Home workshops, small joiners and tyre fitters want compressed air indoors without the noise of an oiled pump or oil in the air line. The product is a quiet, twin-motor, oil-free air compressor with a 50 litre tank, wheeled about by one person. It fills its tank, stops and restarts unattended while pressure remains in the tank. It works in dusty rooms at up to 40 °C, about 400 hours a year for five years.

It plugs into an ordinary 230 V, 50 Hz, 10 A socket to AS/NZS 3112. Its outlet pressure is adjustable, and it takes 1/4 inch hose plugs to ISO 6150 B.

We expect to sell 20,000 a year. The maker is a general machinery and appliance firm. Its own shops and regular suppliers cover plastics, rubber, foundry work, forging, machining, extrusion, presswork, tube and wire forming, welding, heat treatment, plating, painting and electrical assembly. Motors, valves and controls can be bought.

| Subject | Target or limit |
|---|---|
| Tank volume | at least 45 litres |
| Tank pressure | 6 bar cut-in, 8 bar cut-out |
| Tank safety | EN 286-1, proof test at 12 bar |
| Displacement | at least 220 litres a minute |
| Length, width, height | at most 1,000 x 500 x 750 mm |
| Mass | at most 50 kg |
| Lift at the handle to wheel it | at most 200 N |
| Noise at 1 m | at most 70 dB(A) |
| Pump life | 2,000 running hours |
| Works cost | at most 180 euros |

# The design

## What the numbers ask for

Two motors share 220 litres a minute. A four-pole motor runs at about 1,380 rpm, so the pumps must sweep at least 160 cm³ per turn between them.

The load cases are:

- **Tank:** 12 bar once, then cycles between 6 and 8 bar. The safety valve lifts at 8.8 bar.
- **Piston:** 8.8 bar on its full area, 23 times a second.
- **Crank:** a peak torque of 11 N·m.
- **Chassis:** one person lifts one end and rolls the rest over thresholds.

## Fitting a tank, two pumps and wheels into the limits

| Question | Chosen | Alternative | Why it loses |
|---|---|---|---|
| Tank shape | 310 mm diameter, lying down | 400 mm, shorter | With the same wheels and gaps beside it, 400 + 2 x (14.5 + 50) = 529 mm wide |
| | | 260 mm, longer | 45 litres needs over 880 mm; a handle 124 mm ahead of it breaks 1,000 mm |
| Pump direction | Both crosswise | End to end along the tank | 2 x 292 = 584 mm, longer than the 536 mm shell, with no room for controls |
| Motor speed | Four-pole | Two-pole | Smaller cylinders, but twice the strokes: more noise, and about 330 million in 2,000 hours |
| Piston | Rocking, one piece with its rod | Guided, on a pin | Four more bearings, in the hottest place, against the cost limit |

## A tank that is light enough to wheel

The shell and dished ends are 2.5 mm steel. At proof the shell carries 1.2 x 152.5 / 2.5 = 73 MPa. The end's crown carries 1.2 x 250 / (2 x 2.5) = 60 MPa, and with a shape factor of 1.33 the knuckle sees about 80 MPa. S235 yields at 235 MPa. A 4 mm shell would add 6 kg and break the mass limit.

Each end has a joggled rim that enters the shell by 8 mm. It rounds the shell and backs the butt weld. The drain boss ends flush inside, so it holds no water back. The ends' rims do: a puddle about 4 mm deep stays behind each until the tank is tilted. The inside is therefore lined against rust after the proof test, at the cost of one more shop step. Two-part epoxy is poured in through an end boss with the other threads plugged, and the tank is turned until every wall is wet. It is then drained, and the riser blown clear, before the epoxy cures.

## Pumping without oil

Each motor drives a crank at both shaft ends, with the throws opposed. The bore is 64 mm and the stroke 14 mm: 32.17 cm² x 1.4 cm x 4 x 1,380 = 249 litres a minute. Compressing one pump's share to 8 bar takes about 640 W by the adiabatic formula, which suits a 750 W motor.

The short stroke keeps the rocking angle at asin(7/91) = 4.4°. A 50 mm bore would need a 23 mm stroke and rock 7.3°. The price is piston force: 0.88 x 3,217 = 2.8 kN.

A turned PTFE cup seals against a hard-anodised aluminium sleeve. At top dead centre the piston clears the valve plate by 1.0 mm. Its rim comes closest just beside dead centre, at about 0.6 mm, because the piston rocks. A smaller gap would give more air, but it has to absorb the tolerances of crank, rod and block.

Stainless reeds open by pressure alone. A keeper stops each outlet reed at 2.1 mm above the middle of its 9 mm port. Two 7 mm bore tubes join the like chambers of each pump's heads, so one silencer and one hose serve two cylinders.

## Keeping it cool and quiet

A fan on each shaft end blows through the crankcase, over the winding and up past the sleeve. Felt silencers cover the intakes. Four rubber mounts carry each pump. The hot heads stand within reach of the switch, so a slotted steel guard covers each pump's heads and elbow, at least 10 mm from the heads, and a glass fibre sleeve covers its hose. The sleeve comes on the bought hose and is 16 mm outside; the model shows the hose without it. The guard is screwed to the cooler crankcases. The cooling must be tested with the guards on, and the heat of the bare check valves measured in the same test.

## Restarting against a part-full tank

A check valve holds the tank's air. When the pressure switch cuts the power, each pump's normally open solenoid valve vents its hose, so the pistons restart unloaded. The pressure switch breaks both poles.

## Moving it

The wheels stand at the rear and rubber feet at the front. The handle's crossbar is 707 mm ahead of the axle. With the centre of mass taken at the tank's middle, the lift is 453 x 214 / 707 = 137 N. Two thumb screws release the handle, which shortens the product from 888 to 764 mm for packing.

## Pieces for 20,000 a year

The cost limit favours repeated pieces: one crankcase, one head and one rod design each serve four places. That pays for die-casting tools.

| Pieces | Material | Process, and what it asks |
|---|---|---|
| Tank shell | S235, ordered as P235S | Rolled, seam welded; ports away from the seam |
| Tank ends | S235, ordered as P235S | Spun; a draw die would not release the joggle |
| Rails, legs, brackets, bridge plate | S235 | Stamped, most folded; holes clear of bends |
| Bosses, inlet stubs, sockets; riser | S235; S355 | Sawn or turned; threads masked from paint |
| Handle, rear grip | S235 | Bent from tube and rod |
| Crankcases, blocks, valve plates, heads, rods | Aluminium A380 | Die-cast, then machined; draft and 0.5 mm stock on milled faces |
| Cup retainers | Aluminium A380 | Die-cast to size |
| Sleeves, transfer tubes | Aluminium 6061-T6 | Turned from tube; sleeves hard anodised |
| Shafts; cranks | 42CrMo4; C45 | Turned and ground; forged and machined |
| Motor shells | DC01 | Rolled, seam welded |
| Pump guards | DC01 | Stamped, folded, corners welded; slots clear of bends |
| Reeds; keepers | Stainless 301; 304 | Stamped, tumbled |
| Cup seals | PTFE | Turned |
| Fans, fan covers; wheels; capacitor covers | PA6-GF30; PP; ABS V0 | Injection moulded; even walls, draft |
| Tyres, feet; head gaskets | Natural rubber; silicone | Compression moulded |
| Axle bolts | C10C | Cold headed, thread rolled, zinc plated |

We buy the motor parts, bearings, O-rings, mounts, capacitors, silencers, hoses, pipe fittings, valves, pressure switch, filter regulator, gauges, coupler, cord and fasteners.

## Order of assembly

1. Weld the riser, drain boss and inlet stubs to the open shell, then the ends, chassis pieces and bridge plate. Proof test, powder coat, then line the inside.
2. Fit plugs, drain cock, feet, wheels, check valves, controls and capacitors.
3. For each pump, close two crankcases over the stator and rotor. Fit cranks with their rods, then cylinders, cups, valve plates, fans and covers.
4. Fit both heads with their tubes between them, then the elbow, silencer and mounts.
5. Bolt the pumps to the rails, connect hoses and wiring, and fit the guards and the handle.

## Check against the brief

| Target | Verdict |
|---|---|
| Tank volume | Met: 39.2 in the shell + 2 x 5.4 in the ends = about 50 litres, against 45 |
| 6 to 8 bar | Met by the bought switch's setting |
| EN 286-1, 12 bar | To be tested: 73 MPa in the shell, about 80 MPa in the ends; welds, port edges and the steel's certificate need approval. Open: 12 bar is 1.5 x 8 bar, but the safety valve lifts at 8.8; a tank rated for that needs 13.2 bar, which the buyer has yet to settle |
| Displacement | Met: 249 litres a minute |
| Size | Met: 888 x 439 x 647 mm |
| Mass | To be weighed again: 46.2 kg without the lining and larger bearings, which may add 3.8 kg |
| Lift | Met: about 137 N |
| Noise | To be tested |
| Pump life | Missed on the bearing estimate, and to be tested; see below |
| 10 A socket | To be tested: 1,500 W / 230 V = 6.5 A before motor losses and power factor, and more at starting. Efficiency times power factor must exceed 0.65, and the motors must start in turn if both at once blow the 10 A fuse |
| Unattended restart | To be tested at 6 bar |
| Hose plug, mains plug, adjustable outlet | Met by the bought coupler, cord and filter regulator |
| 40 °C and dust | To be tested with the guards on; the heads may reach 150 °C |
| Works cost | Not costed; shared castings, folded straps and pinless pistons serve it, but a full costing with suppliers' prices must precede the order for tools |

The main bearings are the weak spot. The piston pushes 27 mm outside the bearing's middle, so 2.57 kN at 8 bar becomes 2.57 x 147 / 120 = 3.15 kN at the bearing. Held steadily, that would leave a 6203, rated at 9.56 kN, only (9.56 / 3.15)³ x 10⁶ / (60 x 1,380) = 340 hours. It is the peak of each turn, though: with a mean load of about half, the estimated basic L10 life is about 2,750 hours for one bearing, and four together fall short of 2,000, at 2,750 / 4^0.9 = 790. That mean has to be worked out from the pressure over a turn before larger bearings are chosen. The short life is the cost of the large bore and the compact 6203 bearing. A life test must come before any claim. The cups are in doubt too: plain PTFE, as drawn, wears fast on a dry bore, so a filled grade must replace it and prove its wear in that test. The rod bearings have about the same rating and carry 2.57 kN: 2,750 x (3.15 / 2.57)³ = 5,060 hours for one, and 5,060 / 4^0.9 = 1,450 for four. Before release, and before any tools for crankcases, cranks or rods are made, main and rod bearings must both become larger, so that all eight together reach 2,000 hours. Each then needs 2,000 x 8^0.9 = 13,000 hours. At the same loads that takes 1.68 times the present rating for the main bearings and 1.37 times for the rod bearings. The bearing walls, cranks and rod eyes have to be worked out anew around them, with room for the crank to turn. The model still has the smaller main and rod bearings.

design.py (build123d, millimetres) builds the pieces and their assembly, and ends with product, the parts list, where each made piece names the folder of its shop programs. Its other words: bodies: what moves as one, the first standing still; joins: how the copies of a body hold; joints: a tree, each at 0 in the pose drawn; after: joints that move first; holds_by: the pair that keeps a setting, or hand, or load; loops: pins that close a linkage; cables: drawn only; order: each copy with the way it comes from, and how far; show: about six seconds of the product at work; comes_out: pulls right out; along: threaded on before the wire is fixed; limbs: a latch, tab or flap that bends as part of its piece; yearly: how many are made in a year; spec: the ratings, loads, sizes and flows of such a product. Part 1 of 3:

FILE: design.py
"""Twin-motor oil-free air compressor on a wheeled 50 litre tank."""
from functools import cache
from math import cos, hypot, radians, sin, sqrt, tan

from build123d import *


# Threads: major diameter and pitch. Pipe threads are ISO 228 G1/8, G1/4 and G1/2; the taper of R threads is not drawn
M3, M4, M5, M6, M10, M10F, M12F = (3, 0.5), (4, 0.7), (5, 0.8), (6, 1), (10, 1.5), (10, 1), (12, 1.5)
G18, G14, G12 = (9.73, 0.907), (13.16, 1.337), (20.96, 1.814)
CLEAR = {M3: 3.4, M4: 4.5, M5: 5.5, M6: 6.6, M10: 10.5}
DRAFT = 1.5  # cast and moulded walls lean
STOCK, CORE_PIN = 0.5, 4  # machining stock on die castings, and the cored lead of an M5 hole
SHRUNK, PRESS, SNUG, SLIP = 0.04, 0.1, 0.01, 0.02  # interference of rotor, motor shell and inner rings, play of the cranks

# Tank
TANK_R, TANK_Z, SHELL_L = 155, 206, 536
WALL = 2.5
SKIRT, CROWN_R, KNUCKLE_R, JOGGLE_L = 25, 250, 47, 5
LAP, LAP_PLAY, ROOT_GAP, NOSE_L, NOSE_IN = 8, 0.25, 1, 4, 1.5  # each end's rim inside the shell, and its tapered nose
BOSS_D, BOSS_H, BOSS_HOLE = 30, 11, 26
DRAIN_D, DRAIN_H, DRAIN_HOLE, DRAIN_Y, COCK_X, COCK_Z = 22, 8, 18, -88, 40, 8.5  # drain behind the legs
SPIGOT, SPIGOT_PLAY = WALL, 0.3
RISER_Y, RISER_D, RISER_BORE = -236, 16, 8
RISER_IN, DOUBLER = 12, (40, 17, 6)  # a collar inside the shell spreads what a hand does to the riser
STUB_D, STUB_BORE, STUB_MITRE, STUB_X, STUB_Y, STUB_Z = 28, 18, 42, 161, -63, 104  # y from its pump, z from the tank's axis
PIPE_IN, STUB_TAP, GAUGE_L = 10, 16, 7  # lengths of pipe threads; the riser's is R1/4 to ISO 7-1, hand tight at its gauge length

# Chassis
SHEET, STRAP, STRAP_W = 2.5, 3, 50
DECK_Z, RAIL_L, RAIL_WEB, RAIL_TIP, RAIL_HOLE = 374.5, 148, 81, 129, 8
BRACKET_Y, BRACKET_W, BRACKET_X = -210, 60, 87
NOTCH_W, NOTCH_L, NOTCH_R = 36, 16, 4
NUT_HOLE, THUMB_HOLE = 7, 8  # for the pilots of weld nuts DIN 929 M5 and M6; the handle has the larger hole too
BRIDGE_L, BRIDGE_W = 200, 76  # lies across all four rails
LEG_Y, FOOT_X, FOOT_H, FOOT_WAIST, FOOT_PAD = -214, 104, 32, 19, 12
AXLE_Y, AXLE_X, AXLE_AF, AXLE_HEAD = 214, 163, 18, 6.5
AXLE_D, AXLE_L, AXLE_TAIL, AXLE_NECK, WHEEL_BORE, END_PLAY = 14, 39, 21, 2, 14.3, 0.4
TYRE_R, TYRE_W, TREADS, TREAD_H, TREAD_FLANK = 97.5, 50, 20, 3.5, 22
WHEEL_X, RIM_R, SPOKES, SPOKE_W = 194.5, 77, 6, 30
KEYS, KEY_H, STRETCH = 6, 1.5, 1.8
HANDLE_D, HANDLE_WALL, HANDLE_BEND, HANDLE_LEAN, HANDLE_RUN, HANDLE_RISE = 25, 1.5, 50, 59.5, 116, 357
SOCKET_D, SOCKET_WALL, SOCKET_L, SOCKET_Y = 32, 3, 60, -222
THUMB_L, THUMB_TIP, THUMB_AT = 35, 4, 26  # each thumb screw enters the handle so far from its end, and presses on its floor
GRIP_D, GRIP_BEND, GRIP_X = 10, 12, 60

# Motors and crankcases: x along the shaft from the middle of the motor, z from the shaft
PUMP_Y, CYL_X = (-65, 140), 87
MOUNT_X, MOUNT_Y, MOUNT_D, MOUNT_H, MOUNT_STUD, FOOT_Z = 115, 44, 30, 22, 13, -64.5
CASE_R, CASE_BORE, CASE_X0, CASE_X1, NECK_Z = 59, 55, 38, 124, 74
RIB_X, WINDOW_X, WINDOW_W, SLOT_X = (62, 84, 106), 50, 11, 76
GLAND_X, GLANDS = 70, (22, 65)  # degrees below the shaft
POCKET_R, POCKET_X, EARTH_ANGLE = 49.4, 77, -22  # wiring pockets behind the glands, and the earth screw beside the winding
COVER_R, COVER_X0, COVER_X1, COVER_WALL, COVER_SCREW_X, BADGE_R = 62.5, 109, 146, 2.5, 100, 27
BAND_T, BAND_L = 1, 75.5
STATOR_D, STACK_X, COIL_L, ROTOR_D, TIE_R = 112, 42, 14, 58, 49
WEB_X0, WEB_X1, TIE_X, TIE_L = 60, 64, 69, 140  # bearing wall, its bosses on the side away from the winding, and their bolts
MAIN, MAIN_X, FLOAT = (17, 40, 12), 54, 1  # sealed ball bearing 6203, and room behind it for a shim or a wave spring
SEAT_D, SEAT_RING_X, LEAD_IN = 40.01, 61, 0.8  # sliding seat H6; an O-ring keeps the outer ring from creeping when hot
ROTOR_SEAT, CRANK_SEAT, FAN_SEAT, FLAT, SHAFT_X = 20, 16, 12, 1, 130
FAN_X, FAN_W, FAN_R, FAN_HUB, BLADES, BLADE_PITCH = 112, 14, 50, 18.5, 7, 26
CLIP_D, CLIP_T, WAVE = 9, 1.1, 0.7  # E-clip DIN 6799, and room for the fan's wave washer

# Cranks and pistons
BORE, THROW, ROD_L = 64, 7, 91
CHEEK_X0, CHEEK_X1, HUB_D, SET_X, SET_DEPTH = 69.5, 80.5, 23, 75, 22
KEY_W, KEY_L, KEY_X, KEY_SUNK, KEYWAY = 5, 20, 79, 3, 2.3  # parallel key DIN 6885 A, and its depth in shaft and crank
BIG_END, CIRCLIP_D, CIRCLIP_T = (35, 55, 10), 33, 1.5  # ball bearing 6907 behind a circlip DIN 471
LUG_Y, LUG_Z, SLIT, ROD_TAP = 10, -35.5, 2, 14
SPRUNG, SPOT_D = 1.2, 11
PISTON_D, RETAINER_T, PIP_D = 61, 5.6, 10
CUP_Z, CUP_T, CUP_H, CUP_HOLE, CUP_BEND = 87.5, 1, 4.5, 48, 1.5
CUP_PRESS, CUP_NIP, BEAD_D, BEAD_H = 0.4, 0.1, 53, 0.2  # the lip's flare, the flange's squeeze, and a bead that bites into it

# Cylinders, valves and heads
BLOCK_W, BLOCK_L, BLOCK_Z, BLOCK_H, CORNER_R = 74, 100, 79, 23, 6
SLEEVE_D, SLEEVE_L, COLLAR_D, COLLAR_H = 68, 32, 71, 3
SLEEVE_GRIP, PILOT_PLAY, PILOT_H = 0.03, 0.08, 5
PLATE_T, VENT_H, FLANGE_T = 6, 2.5, 5.5
REED_X, REED_Y, REED_T, REED_W, PADDLE_D, VALVE_D = 13, 12, 0.3, 8, 13, 9
KEEPER_T, KEEPER_W, KEEPER_FLAT, KEEPER_L, KEEPER_RISE = 1.2, REED_W, 6, 24, 6
BED_H, BED_R, BED = 0.8, 3, ((-20, 13, REED_W + 0.2), (2.5, 20.5, PADDLE_D + 2))  # a recess aims each reed: from, to, width
GASKET, GROOVE_W, GROOVE_H = 2, 3.2, 1.6
SEAL_D, CORD, CORD_GROOVE = 66, 1.5, (2.1, 1.15)  # O-rings
ROOM_W, ROOM_L, ROOM_H, PORT_DEPTH, PORT_CORE = 42, 88, 23, 10, 11.2  # both chambers of a head and their ports
PORT_Y, PORT_Z, FINS, FIN_PITCH, FIN_H = 22, 12, 8, 10.6, 35
TUBE_D, TUBE_BORE, RING_IN = 12, 7, 4
MOUTH_D, MOUTH_ANGLE = 13.7, 30  # leads the tubes' O-rings into the heads
GUARD_X, GUARD_Z, GUARD_T = (-135, 153), (66, 156), 1  # from the silencer's neck to beyond the elbow
GUARD_TAB, GUARD_SCREW_Z, GUARD_SLOT, GUARD_PITCH = 18, 24, 6, 12

# Air line and wiring
ELBOW_X, ELBOW_LEAN, HOSE_END, AIRWAY = 14, 30, 36, 8
HOSE_WAY = [(142, -55, 53), (160, -60, 6), (173, -63, -45)]
VALVE_X, VALVE_TOP, SOLENOID_LEAD = 176, 15, 47.5
MANIFOLD_Z, REGULATOR_X, PORT_OUT, NIPPLE_L = 477, 60, 19, 40
SWITCH_FLOOR, SWITCH_H, SWITCH_BACK, KNOB_Y, KNOB_PUSH = 16, 93, 55, 25.5, 5
GAUGE_PORT, GAUGE_OUT, DIAL_Z = 25, 22, 11
HOOD_L, HOOD_W, HOOD_H, HOOD_WALL, HOOD_SCREW = 124, 46, 62, 2, 70
CAN_D, CAN_L, CAN_Z, FOAM_T, LEAD_X = 40, 95, 24, 6, 52
EARTH_AT, EARTH_ENTRY, TAG_T = (-27, -231), (-23, 14, 22.5), 0.8  # the tank's earth screw, and its lead's gland in the switch
CABLE_D, CORD_D, PLUG_AT, PLUG_L = 6, 8, (134, -161, 451), 42
CORD_AT, FUSE_AT, FUSE_L = (-10, 32), (10, 32), 30  # x and z on the back of the switch
ENTRIES = [(9, 46), (-9, 46), (9, 28), (-9, 28)]  # under the switch, for both motors and both solenoids
MOTOR_RUNS = [[(9, -178, 456), (18, -156, 432), (48, -156, 421)],
              [(-9, -176, 455), (-6, -150, 425), (0, -110, 388), (-25, 10, 388), (0, 68, 400), (45, 66, 420)]]
CAPACITOR_RUNS = [[(66, -110, 381)], [(78, 95, 382), (98, 76, 382)]]
POCKET_RUN = [(52, 43), (57, 48.5), (62, POCKET_R), (68, POCKET_R)]  # x and radius, from the winding to a gland
EARTH_RUN = [(-52, -222, 485), (-46, -225, 440), (-42, -230, 390)]
SOLENOID_RUNS = [[(168, -40, 284), (150, 4, 308), (128, 13, 343), (100, 14, 360), (68, 14, 362), (45, -25, 364),
                  (20, -135, 372), (4, -160, 425), (3, -192, 450)],
                 [(174, 135, 288), (165, 71, 283), (155, 43, 302), (145, 38, 343), (120, 21, 366), (55, 21, 366),
                  (30, -20, 366), (12, -125, 372), (-3, -160, 425), (-3, -192, 450)]]

X, Y, Z = Vector(1, 0, 0), Vector(0, 1, 0), Vector(0, 0, 1)
SIDES, CUT = (1, -1), Mode.SUBTRACT


def on_tank(x, angle, t):
    """Middle of a sheet at x, where it lies against the tank at that angle above the horizontal."""
    return x, TANK_Z + (TANK_R + t / 2 - x * cos(radians(angle))) / sin(radians(angle))


def radial(r, angle):
    return r * cos(radians(angle)), TANK_Z + r * sin(radians(angle))


def both_ways(points):
    return [*points, *[(-p[0], *p[1:]) for p in reversed(points)]]


def both_sides(points):
    return [*points, *[(p[0], -p[1], *p[2:]) for p in reversed(points)]]


# What follows from these sizes
AXIS_Z = DECK_Z + MOUNT_H - FOOT_Z
PLATE_Z = BLOCK_Z + BLOCK_H
HEAD_Z = PLATE_Z + PLATE_T
CROWN_Z = SKIRT - sqrt((CROWN_R - KNUCKLE_R) ** 2 - (TANK_R - KNUCKLE_R) ** 2)
BOSS_Z = CROWN_Z + sqrt(CROWN_R ** 2 - (BOSS_HOLE / 2) ** 2)
RISER_Z, DOUBLER_Z = TANK_Z + TANK_R - RISER_IN, TANK_Z + sqrt((TANK_R - WALL) ** 2 - (DOUBLER[0] / 2) ** 2)
RISER_L = MANIFOLD_Z - PORT_OUT + PIPE_IN - RISER_Z
STUB_ROOT = (TANK_R - STUB_Z * sin(radians(STUB_MITRE))) / cos(radians(STUB_MITRE))
SOCKET_X = (TANK_R + SOCKET_D / 2) * cos(radians(45))
AXLE_BLANK = M10[0] - 0.65 * M10[1]
SHOULDER_X = AXLE_X + 2  # on a washer
HUB_Z0, HUB_Z1 = SHOULDER_X - WHEEL_X + END_PLAY, SHOULDER_X + AXLE_L - WHEEL_X - END_PLAY
HUB_WAIST = (HUB_Z0 + HUB_Z1) / 2
HUB_X = MAIN_X + MAIN[2]
SEAT_X = HUB_X + FLOAT
TUBE_L = 2 * (CYL_X - BLOCK_W / 2 + PORT_DEPTH) - 1
LIP_X, CLIP_X, RING_X = HUB_X + 2.5, FAN_X + FAN_W + WAVE, TUBE_L / 2 - RING_IN
KEY_Y, RETAINER_Z, MOUTH_H = CRANK_SEAT / 2 - KEY_SUNK, CUP_Z + CUP_T - CUP_NIP, MOUTH_D / 2 / tan(radians(MOUTH_ANGLE))
PIN_X0, CIRCLIP_X = CYL_X - BIG_END[2] / 2, CYL_X + BIG_END[2] / 2
PIN_X1 = CIRCLIP_X + 5
HOODS = [(-4, -192, DECK_Z), (67, sum(PUMP_Y) / 2, DECK_Z + SHEET)]
ELBOW = Pos(CYL_X + BLOCK_W / 2, -PORT_Y, HEAD_Z + PORT_Z) * Rot(-ELBOW_LEAN, 0, 0)
CHECK_VALVE = Pos(VALVE_X, STUB_Y, TANK_Z + STUB_Z - AXIS_Z)
HOSE_ENDS = [Plane(ELBOW * Pos(ELBOW_X, 0, -PIPE_IN) * Rot(180, 0, 0)), Plane(CHECK_VALVE * Pos(0, 0, VALVE_TOP))]

# Hole patterns
SHELL_PORTS = [(RISER_D + SPIGOT_PLAY, RISER_Y, Z), (DRAIN_HOLE, DRAIN_Y, -Z),
               *[(STUB_BORE - 4, y + STUB_Y, Vector(sqrt(TANK_R ** 2 - STUB_Z ** 2), 0, STUB_Z)) for y in PUMP_Y]]
BRACKET_HOLES = [(HOODS[0][0] + s * HOOD_SCREW, HOODS[0][1] - BRACKET_Y) for s in SIDES]
TANK_EARTH = (EARTH_AT[0], EARTH_AT[1] - BRACKET_Y)
CASE_EARTH = (-TIE_R * cos(radians(EARTH_ANGLE)), -TIE_R * sin(radians(EARTH_ANGLE)))
HANDLE_HOLES = [(s * SOCKET_X, -THUMB_AT) for s in SIDES]
BRIDGE_HOLES = [(HOODS[1][0] + s * HOOD_SCREW, 0) for s in SIDES]
CORNERS = [(x * (BLOCK_W / 2 - CORNER_R), y * (BLOCK_L / 2 - CORNER_R)) for x in SIDES for y in SIDES]
TIES = [(TIE_R * cos(radians(a)), TIE_R * sin(radians(a))) for a in (45, 225, 135, 315)]  # two clear, two tapped
CASE_SEATS = [(STATOR_D, CASE_X0, STACK_X), (SEAT_D, MAIN_X, SEAT_X)]
PORTS = [(s * PORT_Y, PORT_Z) for s in SIDES]
VALVES, REED_SCREWS = [[(x * REED_X, y * REED_Y) for y in SIDES] for x in SIDES]
PIPS = [(-s * REED_X, s * REED_Y) for s in SIDES]
COVER_HOLES = [(CLEAR[M4], COVER_SCREW_X), (3, CASE_X1 + 4)]

# Turned outlines: diameter, and place along the axis
SHAFT = [(ROTOR_SEAT + SHRUNK, 0), (ROTOR_SEAT + SHRUNK, MAIN_X), (MAIN[0] + SNUG, MAIN_X), (MAIN[0] + SNUG, HUB_X - 1),
         (CRANK_SEAT - SLIP, HUB_X - 0.2), (CRANK_SEAT - SLIP, FAN_X - 0.5), (CRANK_SEAT - 1, FAN_X),
         (FAN_SEAT, FAN_X), (FAN_SEAT, SHAFT_X - 0.5), (FAN_SEAT - 1, SHAFT_X)]
ECCENTRIC = [(BIG_END[0] - 1, PIN_X1), (BIG_END[0] + SNUG, PIN_X1 - 1), (BIG_END[0] + SNUG, PIN_X0), (BIG_END[0] + 8, PIN_X0)]
SLEEVE = [(SLEEVE_D - 1, 0), (SLEEVE_D - PILOT_PLAY, 1), (SLEEVE_D - PILOT_PLAY, SLEEVE_L - BLOCK_H - 1),
          (SLEEVE_D + SLEEVE_GRIP, SLEEVE_L - BLOCK_H), (SLEEVE_D + SLEEVE_GRIP, SLEEVE_L - COLLAR_H),
          (COLLAR_D - 0.3, SLEEVE_L - COLLAR_H), (COLLAR_D - 0.3, SLEEVE_L)]
TUBE_END = [(TUBE_D - 1, 0), (TUBE_D - 0.1, -1), (TUBE_D - 0.1, -PORT_DEPTH - 1), (TUBE_D, -PORT_DEPTH - 1.5)]

# Section of a cup: radius, height, and the radius of a rounded corner
CUP = [(CUP_HOLE / 2, 0), (BORE / 2 - CUP_PRESS, 0, CUP_BEND + CUP_T), (BORE / 2 + CUP_PRESS, CUP_H), (BORE / 2 + CUP_PRESS - CUP_T, CUP_H),
       (BORE / 2 - CUP_PRESS * (1 - 2 * CUP_T / CUP_H) - CUP_T, CUP_T, CUP_BEND), (CUP_HOLE / 2, CUP_T)]

# Blanked outlines
REED = both_sides([(-REED_W / 2, REED_W / 2, 2), (2 * REED_X - 10, REED_W / 2, 4), (2 * REED_X - 5, PADDLE_D / 2, 6),
                   (2 * REED_X + PADDLE_D / 2, PADDLE_D / 2, 6)])
BRIDGE = both_sides([(x, y, CORNER_R) for x, y in (
    (-BRIDGE_L / 2, BRIDGE_W / 2), (BRIDGE_L / 2, BRIDGE_W / 2), (BRIDGE_L / 2 + 10, 20), (BRIDGE_HOLES[0][0] + 14, 14))])

# Middle lines (x, z) of the folded pieces, and centre lines of the bent ones
RAIL = [(RAIL_TIP, DECK_Z - SHEET / 2), (RAIL_WEB, DECK_Z - SHEET / 2), on_tank(RAIL_WEB, 55, SHEET), on_tank(95, 55, SHEET)]
BRACKET = both_ways([(BRACKET_X, TANK_Z + sqrt(TANK_R ** 2 - (BRACKET_X - SHEET / 2) ** 2)), (BRACKET_X, DECK_Z - SHEET / 2)])
LEG = [on_tank(130, -36, STRAP), on_tank(FOOT_X + 15, -36, STRAP), (FOOT_X + 15, FOOT_H + STRAP / 2),
       (FOOT_X - 15, FOOT_H + STRAP / 2), on_tank(74, -65, STRAP), on_tank(57, -65, STRAP)]
AXLE_BRACKET = both_ways([radial(TANK_R, -20), radial((AXLE_X - STRAP / 2) / cos(radians(20)), -20),
                          (AXLE_X - STRAP / 2, TANK_Z - TANK_R - STRAP / 2)])
KEEPER = [(-REED_W / 2, KEEPER_T / 2), (KEEPER_FLAT, KEEPER_T / 2),
          (KEEPER_FLAT + KEEPER_L, KEEPER_T / 2 + KEEPER_L * tan(radians(KEEPER_RISE)))]
HANDLE = both_ways([(SOCKET_X, 0, 0), (SOCKET_X, -HANDLE_RUN, 0),
                    (SOCKET_X, -HANDLE_RUN - HANDLE_RISE * cos(radians(HANDLE_LEAN)), HANDLE_RISE * sin(radians(HANDLE_LEAN)))])
GRIP = both_ways([(GRIP_X, 6, 0), (GRIP_X, -23, 0), (GRIP_X, -23, 36)])  # in a frame that lies on the rear end


def grip_place(slope=49):
    """The grip's two toes touch the rear knuckle where its normal leans by slope from the tank's wall."""
    reach = KNUCKLE_R + GRIP_D / 2
    r = TANK_R - KNUCKLE_R + reach * cos(radians(slope))
    z = sqrt(r ** 2 - GRIP_X ** 2)
    return Plane((0, SHELL_L / 2 + SKIRT + reach * sin(radians(slope)), TANK_Z + z), X, (0, tan(radians(slope)), z / r)).location


def toward(at, way):
    return Plane(origin=at, z_dir=way).location


def in_case(angle, x=GLAND_X, r=CASE_R):
    """A place in the crankcase, so many degrees below the shaft; z points outward."""
    return Pos(x, 0, 0) * Rot(90 + angle, 0, 0) * Pos(0, 0, r)


def ring_of(r, count, start=0):
    return [Rot(0, 0, start + 360 * k / count) * Pos(r, 0) for k in range(count)]


# Features of the part that is being built. Each runs from start to end along its plane's normal, and narrows by taper.

def raised(sketch, start, end, mode=Mode.ADD, on=Plane.XY, taper=0):
    solid = extrude([f if f.normal_at().Z > 0 else -f for f in sketch.faces()], abs(end - start), taper=taper, mode=Mode.PRIVATE)
    add(on.offset(start) * (solid if end > start else solid.mirror(Plane.XY)), mode=mode)


def rounds(d, start, end, mode=Mode.ADD, on=Plane.XY, at=((0, 0),), taper=0):
    with BuildSketch() as plan, Locations(*at):
        Circle(d / 2)
    raised(plan, start, end, mode, on, taper)


def pads(w, h, r, start, end, mode=Mode.ADD, on=Plane.XY, at=((0, 0),), taper=0):
    with BuildSketch() as plan, Locations(*at):
        RectangleRounded(w, h, r) if r else Rectangle(w, h)
    raised(plan, start, end, mode, on, taper)


def hexagon(flats, start, end, mode=Mode.ADD, on=Plane.XY):
    with BuildSketch() as plan:
        RegularPolygon(flats / 2, 6, major_radius=False)
    raised(plan, start, end, mode, on)


def outline(corners):
    """A sketch through corners (x, y), or (x, y, radius) where they are rounded."""
    with BuildSketch() as plan:
        Polygon(*[c[:2] for c in corners], align=None)
        for x, y, r in (c for c in corners if len(c) == 3):
            fillet(plan.vertices().sort_by_distance((x, y))[0], r)
    return plan.sketch


def turned(corners, mode=Mode.ADD, on=Plane.XY):
    """Revolves (radius, height) corners about the plane's normal."""
    add(on * revolve(Plane.XZ * outline(corners), Axis.Z, mode=Mode.PRIVATE), mode=mode)


def folded(line, t, width):
    """A strap along a middle line in XZ; inside bend radii are one thickness."""
    with BuildSketch(Plane.XZ) as section:
        with BuildLine():
            FilletPolyline(*line, radius=1.5 * t)
        trace(line_width=t)
    extrude(section.sketch, width / 2, both=True)


def swept(path, d, bore=0):
    with BuildSketch(Plane(path @ 0, z_dir=path % 0)) as section:
        Circle(d / 2)
        if bore:
            Circle(bore / 2, mode=CUT)
    sweep(section.sketch, path)

# Tank and chassis

def make_tank_shell():
    with BuildPart() as shell:
        rounds(2 * TANK_R, -SHELL_L / 2, SHELL_L / 2, on=Plane.XZ)
        rounds(2 * (TANK_R - WALL), -SHELL_L / 2, SHELL_L / 2, CUT, Plane.XZ)
        for d, y, way in SHELL_PORTS:
            rounds(d, 0, TANK_R + 1, CUT, Plane((0, y, 0), z_dir=way))
    return shell.part


def end_line():
    """The inside of a dished end, from its axis to the edge of its rim."""
    r, neck, step = TANK_R - WALL, TANK_R - 2 * WALL - LAP_PLAY, ROOT_GAP + WALL / 4
    knuckle, crown = Vector(TANK_R - KNUCKLE_R, SKIRT), Vector(0, CROWN_Z)
    blend = crown + (knuckle - crown).normalized() * (CROWN_R - WALL)
    with BuildLine() as line:
        RadiusArc((0, CROWN_Z + CROWN_R - WALL), blend, CROWN_R - WALL)
        RadiusArc(blend, (r, SKIRT), KNUCKLE_R - WALL)
        FilletPolyline((r, SKIRT), (r, step + JOGGLE_L), (neck, step), (neck, NOSE_L - LAP), (neck - NOSE_IN, -LAP), radius=2 * WALL)
    return line.wire()


@cache
def make_tank_end():
    """The rim is joggled inward: it rounds the shell as it enters, and backs a full-penetration butt weld to EN 286-1."""
    section = end_line().offset_2d(WALL, side=Side.LEFT)
    with BuildPart() as end:
        with BuildSketch(Plane.XZ):
            make_face(section.edges())
        revolve(axis=Axis.Z)
        Hole(BOSS_HOLE / 2)
    return end.part

def weld_boss(d, high, hole, thread):
    with BuildPart() as boss:
        rounds(d, 0, high)
        chamfer(boss.edges().sort_by(Axis.Z)[-1], 1)
        rounds(hole - SPIGOT_PLAY, -SPIGOT, 0)
        Hole(thread[0] / 2)
    return boss.part


def make_end_boss():
    return weld_boss(BOSS_D, BOSS_H, BOSS_HOLE, G12)


def make_drain_boss():
    return weld_boss(DRAIN_D, DRAIN_H, DRAIN_HOLE, G14)


def make_inlet_stub():
    with BuildPart() as stub:
        rounds(STUB_D, 0, STUB_X, on=Plane.YZ)
        rounds(STUB_BORE, 0, STUB_X, CUT, Plane.YZ)
        rounds(G12[0], STUB_X - STUB_TAP, STUB_X, CUT, Plane.YZ)
        split(bisect_by=Plane(X * STUB_ROOT, z_dir=X.rotate(Axis.Y, -STUB_MITRE)))
    return stub.part


def make_riser():
    with BuildPart() as riser:
        rounds(RISER_D, 0, RISER_L - STUB_TAP)
        rounds(G14[0], 0, RISER_L)
        chamfer(riser.edges().sort_by(Axis.Z)[-1], 1)
        Hole(RISER_BORE / 2)
    return riser.part


def make_pump_rail():
    with BuildPart() as rail:
        folded(RAIL, SHEET, RAIL_L)
        rounds(RAIL_HOLE, DECK_Z - SHEET, DECK_Z, CUT, at=[(MOUNT_X, s * MOUNT_Y) for s in SIDES])
    return rail.part


def make_capacitor_bracket():
    with BuildPart() as bracket:
        folded(BRACKET, SHEET, BRACKET_W)
        pads(NOTCH_W, 2 * NOTCH_L, NOTCH_R, DECK_Z - SHEET, DECK_Z, CUT, at=[(0, -BRACKET_W / 2)])  # clears the riser
        rounds(NUT_HOLE, DECK_Z - SHEET, DECK_Z, CUT, at=BRACKET_HOLES)
        rounds(M4[0], DECK_Z - SHEET, DECK_Z, CUT, at=[TANK_EARTH])
    return bracket.part


def make_bridge_plate():
    with BuildPart() as plate:
        raised(outline(BRIDGE), 0, SHEET)
        rounds(NUT_HOLE, 0, SHEET, CUT, at=BRIDGE_HOLES)
    return plate.part


def make_leg():
    with BuildPart() as leg:
        folded(LEG, STRAP, STRAP_W)
        rounds(CLEAR[M6], FOOT_H, FOOT_H + STRAP, CUT, at=[(FOOT_X, 0)])
    return leg.part


def make_axle_bracket():
    with BuildPart() as bracket:
        folded(AXLE_BRACKET, STRAP, STRAP_W)
        rounds(CLEAR[M10], -AXLE_X, AXLE_X, CUT, Plane.YZ, [(0, TYRE_R)])
    return bracket.part


def make_handle_socket():
    with BuildPart() as socket:
        rounds(SOCKET_D, -SOCKET_L / 2, SOCKET_L / 2, on=Plane.XZ)
        rounds(SOCKET_D - 2 * SOCKET_WALL, -SOCKET_L / 2, SOCKET_L / 2, CUT, Plane.XZ)
        rounds(THUMB_HOLE, 0, SOCKET_D, CUT)
    return socket.part


def make_handle():
    with BuildPart() as handle:
        with BuildLine() as path:
            FilletPolyline(*HANDLE, radius=HANDLE_BEND)
        swept(path.wire(), HANDLE_D, HANDLE_D - 2 * HANDLE_WALL)
        rounds(THUMB_HOLE, 0, HANDLE_D, CUT, at=HANDLE_HOLES)
    return handle.part


def make_rear_grip():
    with BuildPart() as grip:
        with BuildLine() as path:
            FilletPolyline(*GRIP, radius=GRIP_BEND)
        swept(path.wire(), GRIP_D)
    return grip.part


def make_foot():
    with BuildPart() as foot:
        turned([(0, 0), (25, 0), (29, FOOT_WAIST), (28.8, FOOT_H), (0, FOOT_H)])
        fillet([foot.edges().sort_by(Axis.Z)[k] for k in (0, -1)], 1.5)
        rounds(32, 0, FOOT_H - FOOT_PAD, CUT, taper=3)
        Hole(CLEAR[M6] / 2)
    return foot.part


def spokes(width, start, end):
    """Six arms with steep flanks under a chamfer."""
    with BuildPart() as star:
        with BuildSketch(Plane.XY.offset(start)) as plan:
            with PolarLocations(RIM_R / 2, SPOKES):
                Rectangle(RIM_R, width)
            fillet([v for v in plan.vertices() if hypot(v.X, v.Y) < RIM_R / 2], (SPOKE_W - width) / 2 + 3.5)
        extrude(amount=end - start - 4, taper=3)
        extrude(star.faces().sort_by(Axis.Z)[-1], 4, taper=40)
    return star.part


def rim_keys(mode):
    pads(KEY_H + 2, 8, 0, -1, 1, mode, at=ring_of(RIM_R + KEY_H / 2 - 1, KEYS))


@cache
def make_wheel():
    rim, face, floor, wall = TYRE_W / 2, TYRE_W / 2 - 9, 2, 3
    with BuildPart() as ribs:
        pads(RIM_R, 2.4, 0, rim, HUB_Z0, at=ring_of(RIM_R / 2 + 5, SPOKES), taper=0.6)
        turned([(9, -rim), (9, HUB_Z1 - 2), (17, HUB_Z1 - 2), (17, face - 1), (65, face - 1),
                (RIM_R - 2, rim - 1), (RIM_R - 2, 3 - rim)], Mode.INTERSECT)
    with BuildPart() as gussets:  # carry the rim between the spokes
        pads(RIM_R, 2.4, 0, rim, 3 - rim, at=ring_of(RIM_R / 2 + 5, SPOKES, 180 / SPOKES), taper=0.6)
        turned([(30, floor - 2), (51, floor - 2), (RIM_R - 2, rim - 1), (RIM_R - 2, -rim), (65, -rim)], Mode.INTERSECT)
    with BuildPart() as wheel:
        add(spokes(SPOKE_W, floor - 1, face))
        turned([(0, 0), (50, 0), (RIM_R - 2, rim), (0, rim)], Mode.INTERSECT)
        turned([(0, floor), (50, floor), (RIM_R - 4, rim), (RIM_R - 1, rim), (RIM_R - 1, rim - 1), (51, floor - wall), (0, floor - wall)])
        add(spokes(SPOKE_W - 2 * wall, floor - wall, face - wall), mode=CUT)  # hollow behind
        turned([(RIM_R - 2.5, -rim), (RIM_R - 0.3, -rim), (RIM_R, 0), (RIM_R - 0.3, rim), (RIM_R - 3.2, rim)])
        rim_keys(Mode.ADD)
        rounds(37, face - 1, HUB_Z1 - wall, taper=2)
        rounds(32, face, HUB_Z1, CUT, taper=2)
        rounds(AXLE_D + 8, HUB_Z1, HUB_Z0, taper=0.8)
        add([ribs.part, gussets.part])
        turned([(0, HUB_Z0), (WHEEL_BORE / 2 + 0.2, HUB_Z0), (WHEEL_BORE / 2, HUB_WAIST), (WHEEL_BORE / 2 + 0.2, HUB_Z1), (0, HUB_Z1)], CUT)
    return wheel.part


@cache
def make_tyre():
    half, root = TYRE_W / 2, TYRE_R - TREAD_H
    diamond = [(-13.8, 6), (0, -5.5), (13.8, 6), (0, 17.5)]
    wedge = [(0, 7), *both_ways([(10.3, 15.5), (10.3, half + 2)])]
    bar = both_ways([(3.6, 17.8), (3.6, half + 2)])
    with BuildPart() as crown:
        with BuildSketch(Plane.XZ) as section:
            with BuildLine():
                Polyline((TYRE_R - 2, 1 - half), (0, 1 - half), (0, half - 1), (TYRE_R - 2, half - 1))
                ThreePointArc((TYRE_R - 2, half - 1), (TYRE_R, 0), (TYRE_R - 2, 1 - half))
            make_face()
            chamfer(section.vertices().group_by(Axis.X)[-1], 1.5)
        revolve(axis=Axis.Z, revolution_arc=180)
    blocks = []
    for corners, turn in ((diamond, 0), (bar, 0), (wedge, 180 / TREADS)):
        with BuildPart() as block:
            raised(outline(corners), 3 - root, -TYRE_R - 1, on=Plane.XZ.rotated((0, 0, turn)), taper=TREAD_FLANK)
            add(crown.part, mode=Mode.INTERSECT)
        rows = block.part, block.part.mirror(Plane.XY)
        blocks += [rows[k % 2].rotate(Axis.Z, 3 + 180 * k / TREADS).mirror(Plane.XY) for k in range(2 * TREADS)]
    with BuildPart() as tyre:
        turned(both_sides([(RIM_R - STRETCH, half - 2), (RIM_R - 0.3, half), (root - 5.5, half), (root - 2, half - 0.8), (root, 7.5)]))
        rim_keys(CUT)
        add(blocks)
    return tyre.part


def make_axle_bolt():
    with BuildPart() as bolt:
        hexagon(AXLE_AF, 0, AXLE_HEAD)
        rounds(AXLE_D, -AXLE_L, 0)
        rounds(AXLE_BLANK, -AXLE_L - AXLE_NECK, 0)
        rounds(M10[0], -AXLE_L - AXLE_TAIL, -AXLE_L - AXLE_NECK)
    return bolt.part


# Pump

def crankcase_rooms():
    """The hollows of a crankcase: crank room, motor room, and the neck with its notch for fitting the rod"""
    pockets = [p for angle in GLANDS for p in ring_of(POCKET_R, 1, 180 + angle)]  # wall the leads off from crank and rod
    bosses = ring_of(TIE_R + 3.5, 4, 45) + ring_of(TIE_R + 3.5, 1, 180 + EARTH_ANGLE)
    with BuildPart() as crank_room:
        pads(21, 24, 1.5, CASE_X1, MOUNT_X - 6, on=Plane.YZ, at=[(s * 13, FOOT_Z + 6) for s in SIDES], taper=2)  # between the feet
        rounds(2 * CASE_R, MOUNT_X - 6, CASE_X1, CUT, Plane.YZ, taper=2)
        turned([(0, CASE_X1), (CASE_BORE + 0.8, CASE_X1), (CASE_BORE - 0.5, WEB_X1, 1), (MAIN[1] / 2 + 5, WEB_X1, 1),
                (MAIN[1] / 2 + 3, LIP_X), (0, LIP_X)], on=Plane.YZ)
        pads(18, 11, 5, WEB_X1, TIE_X, CUT, Plane.YZ, bosses, taper=4)
        pads(18.2, 16.6, 4.8, WEB_X1, POCKET_X + 2, CUT, Plane.YZ, [p * Pos(3, 0) for p in pockets], taper=2.5)
        rounds(22, WEB_X1, WEB_X0, on=Plane.YZ, at=ring_of(38, 4), taper=5)  # cooling air passes to the winding
        rounds(CORE_PIN, TIE_X, WEB_X0, on=Plane.YZ, at=TIES, taper=3)
    with BuildPart() as motor_room:
        turned([(0, CASE_X0), (STATOR_D / 2 - 0.4, CASE_X0), (STATOR_D / 2 - 0.7, STACK_X - STOCK), (CASE_BORE - 0.3, STACK_X - STOCK),
                (CASE_BORE - 1, WEB_X0, 1), (MAIN[1] / 2 + 5, WEB_X0, 1), (MAIN[1] / 2 + 4, MAIN_X), (MAIN[1] / 2 - 0.3, MAIN_X),
                (MAIN[1] / 2 - 0.8, SEAT_X - STOCK), (MAIN[1] / 2 - 3, SEAT_X - STOCK), (MAIN[1] / 2 - 3.3, LIP_X), (0, LIP_X)], on=Plane.YZ)
        pads(8.6, 13, 3, WEB_X0 - 1, POCKET_X, on=Plane.YZ, at=pockets, taper=2.5)
    with BuildPart() as neck_room:
        pads(BLOCK_W - 7, 66, 4, NECK_Z, 36, at=[(CYL_X, 0)], taper=DRAFT)
        turned([(0, CASE_X0), (CASE_R - 1, CASE_X0), (CASE_R - 1, WEB_X1), (CASE_BORE - 2, WEB_X1 + 1),
                (CASE_BORE - 2, TIE_X + 1), (0, TIE_X + 1)], CUT, Plane.YZ)
        raised(outline(both_ways([(13, 45), (14, 57), (29, NECK_Z)])), CASE_X1 - 10, CASE_X1, on=Plane.YZ)
    return crank_room.part, motor_room.part, neck_room.part


def crankcase_casting():
    back = CYL_X - BLOCK_W / 2
    slabs = [(back, CASE_X1, 40, NECK_Z, 36), (back, CASE_X1, NECK_Z - 6, BLOCK_Z, BLOCK_L / 2),  # neck, deck
             *[(x - 2.5, x + 2.5, 25, NECK_Z, 48) for x in RIB_X], (CASE_X1 - 5, CASE_X1, 25, NECK_Z, 42),  # ribs
             *[(MOUNT_X - 9, CASE_X1, FOOT_Z - 1.5, FOOT_Z + h, half) for h, half in ((8.8, MOUNT_Y + 9), (16, 27))]]  # feet
    gusset = outline([(MOUNT_X - 8.5, FOOT_Z + 4), (MOUNT_X - 3.5, FOOT_Z + 4), (MOUNT_X - 12.5, -30), (MOUNT_X - 17.5, -30)])
    with BuildPart() as case:
        for x0, x1, z0, z1, half in slabs:
            pads(x1 - x0, z1 - z0, 0, 0, half, on=Plane.XZ, at=[((x0 + x1) / 2, (z0 + z1) / 2)], taper=DRAFT)
        upright = case.edges().filter_by(Axis.Z).group_by(Axis.Y)
        fillet(upright[0], 7)
        fillet(upright[1], CORNER_R - 1)
        raised(gusset, 0, MOUNT_Y + 1, on=Plane.XZ, taper=DRAFT)
        split(bisect_by=Plane.XY.offset(NECK_Z), keep=Keep.BOTTOM)
        mirror(about=Plane.XZ)
        turned([(0, CASE_X0), (CASE_R + 2, CASE_X0), (CASE_R + 2, STACK_X), (CASE_R, STACK_X + 1),
                (CASE_R, CASE_X1), (0, CASE_X1)], on=Plane.YZ)
        rounds(9.5, NECK_Z, BLOCK_Z + STOCK, at=[(CYL_X + x, y) for x, y in CORNERS], taper=2)
        rounds(9, -CASE_R - 0.6, CASE_R + 0.6, on=Plane.XZ, at=[(COVER_SCREW_X, 0)])
        for s in SIDES:  # bosses for the guard
            rounds(11, s * 45, s * COVER_R, on=Plane.XZ, at=[(COVER_SCREW_X, GUARD_SCREW_Z)], taper=2)
        add(crankcase_rooms(), mode=CUT)
        for s in SIDES:  # windows over the winding, and slots that reach the crank's set screw; both are too narrow for a finger
            pads(WINDOW_W, 62, 3, s * (CASE_R + 1), s * 42, CUT, Plane.XZ, [(WINDOW_X, 0)], taper=2)
            pads(10, 34, 4.9, s * (CASE_R + 1), s * 42, CUT, Plane.XZ, [(SLOT_X, 10)], taper=2)
    return case.part


@cache
def make_crankcase():
    with BuildPart() as case:
        add(crankcase_casting())
        split(bisect_by=Plane.XY.offset(BLOCK_Z), keep=Keep.BOTTOM)
        split(bisect_by=Plane.XY.offset(FOOT_Z))
        for d, x0, x1 in CASE_SEATS:
            turned([(0, x0), (d / 2 + LEAD_IN, x0), (d / 2, x0 + LEAD_IN), (d / 2, x1), (0, x1)], CUT, Plane.YZ)
        rounds(SEAT_D + 2 * CORD_GROOVE[1], SEAT_RING_X, SEAT_RING_X + CORD_GROOVE[0], CUT, Plane.YZ)
        rounds(SLEEVE_D, NECK_Z - PILOT_H, NECK_Z, CUT, at=[(CYL_X, 0)])
        for d, places in ((CLEAR[M5], TIES[:2]), (M5[0], TIES[2:]), (M4[0], [CASE_EARTH])):
            rounds(d, WEB_X0, TIE_X, CUT, Plane.YZ, places)
        rounds(M5[0], BLOCK_Z - 14, BLOCK_Z, CUT, at=[(CYL_X + x, y) for x, y in CORNERS])
        rounds(M6[0], FOOT_Z, FOOT_Z + 12, CUT, at=[(MOUNT_X, s * MOUNT_Y) for s in SIDES])
        rounds(M4[0], -COVER_R, COVER_R, CUT, Plane.XZ, [(COVER_SCREW_X, z) for z in (0, GUARD_SCREW_Z)])
        for angle in GLANDS:
            rounds(M10F[0], -8, 1, CUT, Plane(in_case(angle)))
    return case.part


def tube(d, bore, start, end):
    with BuildPart() as ring:
        rounds(d, start, end)
        rounds(bore, start, end, CUT)
    return ring.part


def make_motor_shell():
    return tube(STATOR_D - PRESS + 2 * BAND_T, STATOR_D - PRESS, -BAND_L / 2, BAND_L / 2)


def make_key():
    with BuildPart() as key:
        with BuildSketch(Plane.XZ.offset(KEY_Y)):
            SlotOverall(KEY_L, KEY_W)
        extrude(amount=KEY_W)
    return key.part


def make_shaft():
    with BuildPart() as shaft:
        turned([(0, 0), *[(d / 2, x) for d, x in SHAFT], (0, SHAFT_X)], on=Plane.YZ)
        add(Plane.YZ * tube(ROTOR_SEAT, CLIP_D, CLIP_X, CLIP_X + CLIP_T + 0.05), mode=CUT)
        add(Pos(KEY_X, 0) * make_key(), mode=CUT)
        pads(SHAFT_X - FAN_X, FAN_SEAT, 0, FAN_SEAT / 2 - FLAT, FAN_SEAT / 2, CUT, Plane.XZ, [((FAN_X + SHAFT_X) / 2, 0)])
        mirror(about=Plane.YZ)
    return shaft.part

def crank_forging():
    """The shaft lies on z and the eccentric toward +y; the cheek balances the bearing and half of the rod."""
    cheek = outline(both_ways([(13, THROW + 25, 20), (26, 16, 25), (26, -7, 4), (39, -17, 6), (20, -39, 30)]))
    with BuildPart() as crank:
        raised(cheek, SET_X, CHEEK_X1, taper=7)
        raised(cheek, SET_X, CHEEK_X0, taper=7)
        fillet(crank.edges().group_by(Axis.Z)[0] + crank.edges().group_by(Axis.Z)[-1], 1.5)
        rounds(BIG_END[0] + 6, CHEEK_X1, PIN_X1 + 1, at=[(0, THROW)], taper=7)
        rounds(HUB_D + 1, CHEEK_X0, HUB_X - 1, taper=7)
        fillet([root.edge() for face in crank.faces().filter_by(Plane.XY) for root in face.inner_wires()], 2)
    return crank.part


@cache
def make_crank():
    with BuildPart() as crank:
        add(crank_forging())
        split(bisect_by=Plane.XY.offset(HUB_X))
        turned([(0, PIN_X1), *[(d / 2, x) for d, x in ECCENTRIC], (ECCENTRIC[-1][0] / 2, PIN_X1 + 2), (0, PIN_X1 + 2)],
               CUT, Plane((0, THROW, 0)))
        add(Pos(0, THROW) * tube(BIG_END[1], CIRCLIP_D, CIRCLIP_X, CIRCLIP_X + CIRCLIP_T + 0.1), mode=CUT)
        Hole(CRANK_SEAT / 2)
        pads(2 * KEYWAY, KEY_W, 0, HUB_X, PIN_X1, CUT, at=[(-CRANK_SEAT / 2, 0)])
        rounds(M6[0], 0, -SET_DEPTH, CUT, Plane.YZ, [(0, SET_X)])
        rounds(CLEAR[M6], -SET_DEPTH, -40, CUT, Plane.YZ, [(0, SET_X)])
    return crank.part

def rod_casting():
    eye, under = BIG_END[1] / 2 + 4.5, CUP_Z - 3
    with BuildSketch() as frame:
        Circle(eye)
        Polygon(*both_ways([(10, 0), (10, 68), (3, 76)]), align=None)
        fillet(frame.vertices().filter_by_position(Axis.Y, 10, 70), 12)
        Circle(BIG_END[1] / 2 - 0.6, mode=CUT)
    with BuildPart() as rod:
        raised(frame, 0, BIG_END[2] / 2, on=Plane.YZ, taper=3)
        pads(2 * LUG_Y, 11, 1, 0, 4, on=Plane.YZ, at=[(0, LUG_Z + 1)], taper=2)
        pads(3, 13, 1, 0, 4.8, on=Plane.YZ, at=[(1.5 - LUG_Y - STOCK, LUG_Z + 2)], taper=2)  # seat of the washer
        raised(outline(both_ways([(7, 60), (25, under + 1)])), 0, 2, on=Plane.YZ, taper=3)
        pads(12, 35, 3, BIG_END[2] / 2, 1.6, CUT, Plane.YZ, [(0, eye + 18)], taper=6)
        fillet(rod.edges().filter_by_position(Axis.X, 1.5, 1.7), 1)
        mirror(about=Plane.YZ)
        turned([(0, 69), (5.5, 69, 2), (5.5, under - 3, 2), (PISTON_D / 2, under), (PISTON_D / 2, CUP_Z),
                (BEAD_D / 2 + 0.4, CUP_Z), *[(BEAD_D / 2 + 0.15 * s, CUP_Z + BEAD_H) for s in SIDES], (BEAD_D / 2 - 0.4, CUP_Z),
                (CUP_HOLE / 2 - 0.1, CUP_Z), (CUP_HOLE / 2 - 0.2, RETAINER_Z), (0, RETAINER_Z)])  # the retainer nips the cup, then seats
        rounds(PIP_D - 0.7, RETAINER_Z, CUP_Z + 4, at=PIPS, taper=5)  # keep the retainer from turning
        rounds(CORE_PIN, RETAINER_Z, CUP_Z - ROD_TAP, CUT, taper=2.5)
    return rod.part


@cache
def make_piston_rod():
    with BuildPart() as rod:
        add(rod_casting())
        rounds(BIG_END[1], -10, 10, CUT, Plane.YZ)
        pads(20, SLIT, 0, 0, 2 * LUG_Z, CUT)
        rounds(M5[0], CUP_Z - ROD_TAP, RETAINER_Z, CUT)
        for d, start, end in ((M4[0], 0, -2 * LUG_Y), (CLEAR[M4], 0, LUG_Y), (SPOT_D, LUG_Y, 2 * LUG_Y)):
            rounds(d, start, end, CUT, Plane.XZ, [(0, LUG_Z)])
    return rod.part


def make_cup_seal():
    with BuildPart() as cup:  # the flared lip presses on the bore as it wears; it is turned, not hot-formed
        turned(CUP)
    return cup.part


def make_cup_retainer():
    with BuildPart() as retainer:
        turned([(2.7, 0), (PISTON_D / 2, 0, CUP_BEND), (PISTON_D / 2 + 0.3, RETAINER_T), (5.8, RETAINER_T), (2.9, RETAINER_T - 2.9)])
        rounds(PIP_D + 0.6, RETAINER_T, 0, CUT, at=PIPS, taper=4)  # also clear the inlet reed's screw
    return retainer.part


def make_sleeve():
    with BuildPart() as sleeve:
        turned([(BORE / 2, -SLEEVE_L), *[(d / 2, z - SLEEVE_L) for d, z in SLEEVE], (BORE / 2 + 0.3, 0), (BORE / 2, -1)])
    return sleeve.part


def block_casting():
    with BuildSketch() as ducts:  # cooling air rises beside the sleeve
        Rectangle(BLOCK_W - 4 * CORNER_R, BLOCK_L - 6)
        Rectangle(BLOCK_W - 6, BLOCK_L - 4 * CORNER_R)
        Circle(BLOCK_W / 2, mode=CUT)
        fillet(ducts.vertices(), 1.5)
    with BuildPart() as block:
        pads(BLOCK_W, BLOCK_L, CORNER_R, BLOCK_H + STOCK, -STOCK, taper=1)
        for end in (-STOCK, BLOCK_H + STOCK):
            raised(ducts, end, BLOCK_H / 2, CUT, taper=2)
            rounds(SLEEVE_D - 0.6, end, BLOCK_H / 2, CUT, taper=2)
            rounds(CLEAR[M5] + 1.3, end, BLOCK_H / 2, CUT, at=CORNERS, taper=2)
    return block.part


@cache
def make_cylinder_block():
    with BuildPart() as block:
        add(block_casting())
        split(bisect_by=Plane.XY)
        split(bisect_by=Plane.XY.offset(BLOCK_H), keep=Keep.BOTTOM)
        with Locations((0, 0, BLOCK_H)):
            CounterBoreHole(SLEEVE_D / 2, COLLAR_D / 2, COLLAR_H)
    return block.part


def gasket_plan(width):
    """Runs round the inlet chamber and round the outlet chamber."""
    w, length = ROOM_W + 5, ROOM_L + 5
    with BuildSketch() as plan:
        RectangleRounded(w + width, length + width, 5 + width / 2)
        with GridLocations(0, length / 2, 1, 2):
            RectangleRounded(w - width, length / 2 - width, 5 - width / 2, mode=CUT)
    return plan.sketch


def make_head_gasket():
    with BuildPart() as gasket:
        raised(gasket_plan(GASKET), 0, GASKET)
        fillet(gasket.edges().filter_by(Plane.XY), 0.4 * GASKET)
    return gasket.part


def plate_casting():
    with BuildSketch() as vents:  # cooling air leaves here
        Rectangle(BLOCK_W - 4 * CORNER_R, BLOCK_L + 10)
        Rectangle(BLOCK_W + 10, BLOCK_L - 4 * CORNER_R)
        fillet(vents.vertices(), 2)
        Circle(BLOCK_W / 2 - 0.8, mode=CUT)
    with BuildPart() as plate:
        pads(BLOCK_W, BLOCK_L, CORNER_R, PLATE_T + STOCK, -STOCK, taper=2)
        raised(vents, -STOCK, VENT_H, CUT)
        add(tube(SEAL_D + CORD + CORD_GROOVE[0], SEAL_D + CORD - CORD_GROOVE[0], -STOCK, CORD_GROOVE[1]), mode=CUT)
        raised(gasket_plan(GROOVE_W), PLATE_T - GROOVE_H, PLATE_T + STOCK, CUT)
        for floor in (CORD_GROOVE[1], PLATE_T - GROOVE_H):
            fillet(plate.edges().filter_by(Plane.XY).filter_by_position(Axis.Z, floor - 0.01, floor + 0.01), 0.5)
    return plate.part


@cache
def make_valve_plate():
    with BuildPart() as plate:
        add(plate_casting())
        split(bisect_by=Plane.XY)
        split(bisect_by=Plane.XY.offset(PLATE_T), keep=Keep.BOTTOM)
        for d, places in ((CLEAR[M5], CORNERS), (VALVE_D, VALVES), (M3[0], REED_SCREWS)):
            rounds(d, 0, PLATE_T, CUT, at=places)
        for y, z in ((REED_Y, 0), (-REED_Y, PLATE_T - BED_H)):
            for x0, x1, width in BED:
                pads(x1 - x0, width, BED_R, z, z + BED_H, CUT, at=[((x0 + x1) / 2, y)])
    return plate.part


@cache
def make_reed():
    with BuildPart() as reed:
        raised(outline(REED), 0, REED_T)
        Hole(CLEAR[M3] / 2)
    return reed.part


def make_reed_keeper():
    with BuildPart() as keeper:
        folded(KEEPER, KEEPER_T, KEEPER_W)
        Hole(CLEAR[M3] / 2)
    return keeper.part


def arch(width, height, draft=DRAFT):
    return outline(both_ways([(width / 2 + height * tan(radians(draft)), 0), (width / 2, height, width / 2 - 0.2)]))


def head_chambers():
    with BuildPart() as chambers:  # inlet toward +y, outlet toward -y
        pads(ROOM_W, ROOM_L / 2 - 1.8, 3, -STOCK, ROOM_H, at=[(0, s * (ROOM_L / 4 + 0.9)) for s in SIDES], taper=2)
        fillet(chambers.edges().group_by(Axis.Z)[-1], 1.5)
    return chambers.part


def port_cores(side):
    with BuildPart() as cores:
        rounds(PORT_CORE, side * BLOCK_W / 2, side * ROOM_W / 3, on=Plane.YZ, at=PORTS, taper=3)
    return cores.part


def head_casting():
    with BuildSketch() as fin:
        with BuildLine():
            Polyline((-35, FIN_H - 4), (-36, 0), (36, 0), (35, FIN_H - 4))
            ThreePointArc((35, FIN_H - 4), (0, FIN_H), (-35, FIN_H - 4))
        make_face()
        fillet(fin.vertices().group_by(Axis.Y)[-1], 7)
    roof = outline(both_ways([(ROOM_W / 2 + 3.4, 0), (ROOM_W / 2 + 2.4, ROOM_H + 3.5, 6)]))
    with BuildPart() as body:
        pads(ROOM_W + 7, ROOM_L + 6, 0, 0, FIN_H, taper=DRAFT)
        raised(roof, -BLOCK_L, BLOCK_L, Mode.INTERSECT, Plane.XZ)
    with BuildPart() as head:
        pads(BLOCK_L, 4.2, 0, 0, FIN_H + 1, at=[(0, FIN_PITCH * (k - (FINS - 1) / 2)) for k in range(FINS)], taper=2)
        raised(fin, -BLOCK_L, BLOCK_L, Mode.INTERSECT, Plane.XZ)
        add(body.part)
        for s in SIDES:
            raised(Pos(s * PORT_Y, 0) * arch(19, PORT_Z + 9.5), -BLOCK_L, BLOCK_L, on=Plane.YZ)
        raised(arch(17, PORT_Z + 8), -BLOCK_L, BLOCK_L, on=Plane.XZ)
        pads(BLOCK_L + 2, BLOCK_L + 2, 0, -STOCK, FLANGE_T)
        pads(BLOCK_W, BLOCK_L, CORNER_R, -STOCK, FIN_H + 1, Mode.INTERSECT, taper=DRAFT)
        add(head_chambers(), mode=CUT)
        add([port_cores(s) for s in SIDES], mode=CUT)
    return head.part


@cache
def make_head():
    with BuildPart() as head:
        add(head_casting())
        split(bisect_by=Plane.XY)
        rounds(CLEAR[M5], 0, FLANGE_T, CUT, at=CORNERS)
        rounds(G14[0], 0, BLOCK_W / 2, CUT, Plane.YZ, PORTS)
        rounds(TUBE_D, -BLOCK_W / 2, PORT_DEPTH - BLOCK_W / 2, CUT, Plane.YZ, PORTS)
        rounds(MOUTH_D, -BLOCK_W / 2, (MOUTH_H - BLOCK_W) / 2, CUT, Plane.YZ, PORTS, taper=MOUTH_ANGLE)
    return head.part


def make_transfer_tube():
    with BuildPart() as pipe:
        turned([(TUBE_BORE / 2, 0), (TUBE_BORE / 2, TUBE_L / 2), *[(d / 2, TUBE_L / 2 + z) for d, z in TUBE_END], (TUBE_D / 2, 0)])
        add(tube(TUBE_D, TUBE_D - 2 * CORD_GROOVE[1], RING_X - CORD_GROOVE[0] / 2, RING_X + CORD_GROOVE[0] / 2), mode=CUT)
        mirror(about=Plane.XY)
    return pipe.part


def fan(hand):
    with BuildPart() as blade:
        Box(3 * FAN_R, FAN_R, 1.8, rotation=(hand * BLADE_PITCH, 0, 0))
        raised(outline([(16.5, -4.5), (FAN_R - 1, -13, 3), (FAN_R, 0), (FAN_R - 1, 13, 3), (16.5, 4.5)]), -FAN_W, FAN_W, Mode.INTERSECT)
    with BuildPart() as wheel:
        turned([(0, 0), (FAN_HUB, 0), (FAN_HUB - 0.2, FAN_W / 2), (FAN_HUB - 2.3, FAN_W / 2), (FAN_HUB - 2.5, 1.1),
                (8.7, 1.1), (8.5, FAN_W / 2), (0, FAN_W / 2)])
        mirror(about=Plane.XY)
        with PolarLocations(0, BLADES):
            add(blade.part)
        with BuildSketch():
            Circle(FAN_SEAT / 2 + 0.05)
            split(bisect_by=Plane.YZ.offset(FLAT - FAN_SEAT / 2 - 0.05))
        extrude(amount=FAN_W, both=True, mode=CUT)
    return wheel.part


def make_right_fan():
    return fan(1)


def make_left_fan():
    return fan(-1)


def cover_room():
    """The inside of a fan cover, and all behind its rim, which is cut back at the neck and the feet."""
    far = 2 * COVER_R
    rim = [(CASE_X1 + 0.3, far), (CASE_X1 + 0.3, 41), (COVER_X0, 40), (COVER_X0, 11, 3), (COVER_SCREW_X - 7, 9.5, 4),
           (COVER_SCREW_X - 7, -9.5, 4), (COVER_X0, -11, 3), (COVER_X0, -44), (CASE_X1 + 1, -45.5), (CASE_X1 + 1, -far)]
    with BuildPart() as room:
        raised(outline([(0, far), *rim, (0, -far)]), -far, far, on=Plane.XZ)
        turned([(0, CYL_X), (CASE_R + 0.95, CYL_X), (CASE_R + 0.4, COVER_X1 - 10, 2),
                (BADGE_R, COVER_X1 - 2.8), (0, COVER_X1 - 2.8)], on=Plane.YZ)
    return room.part
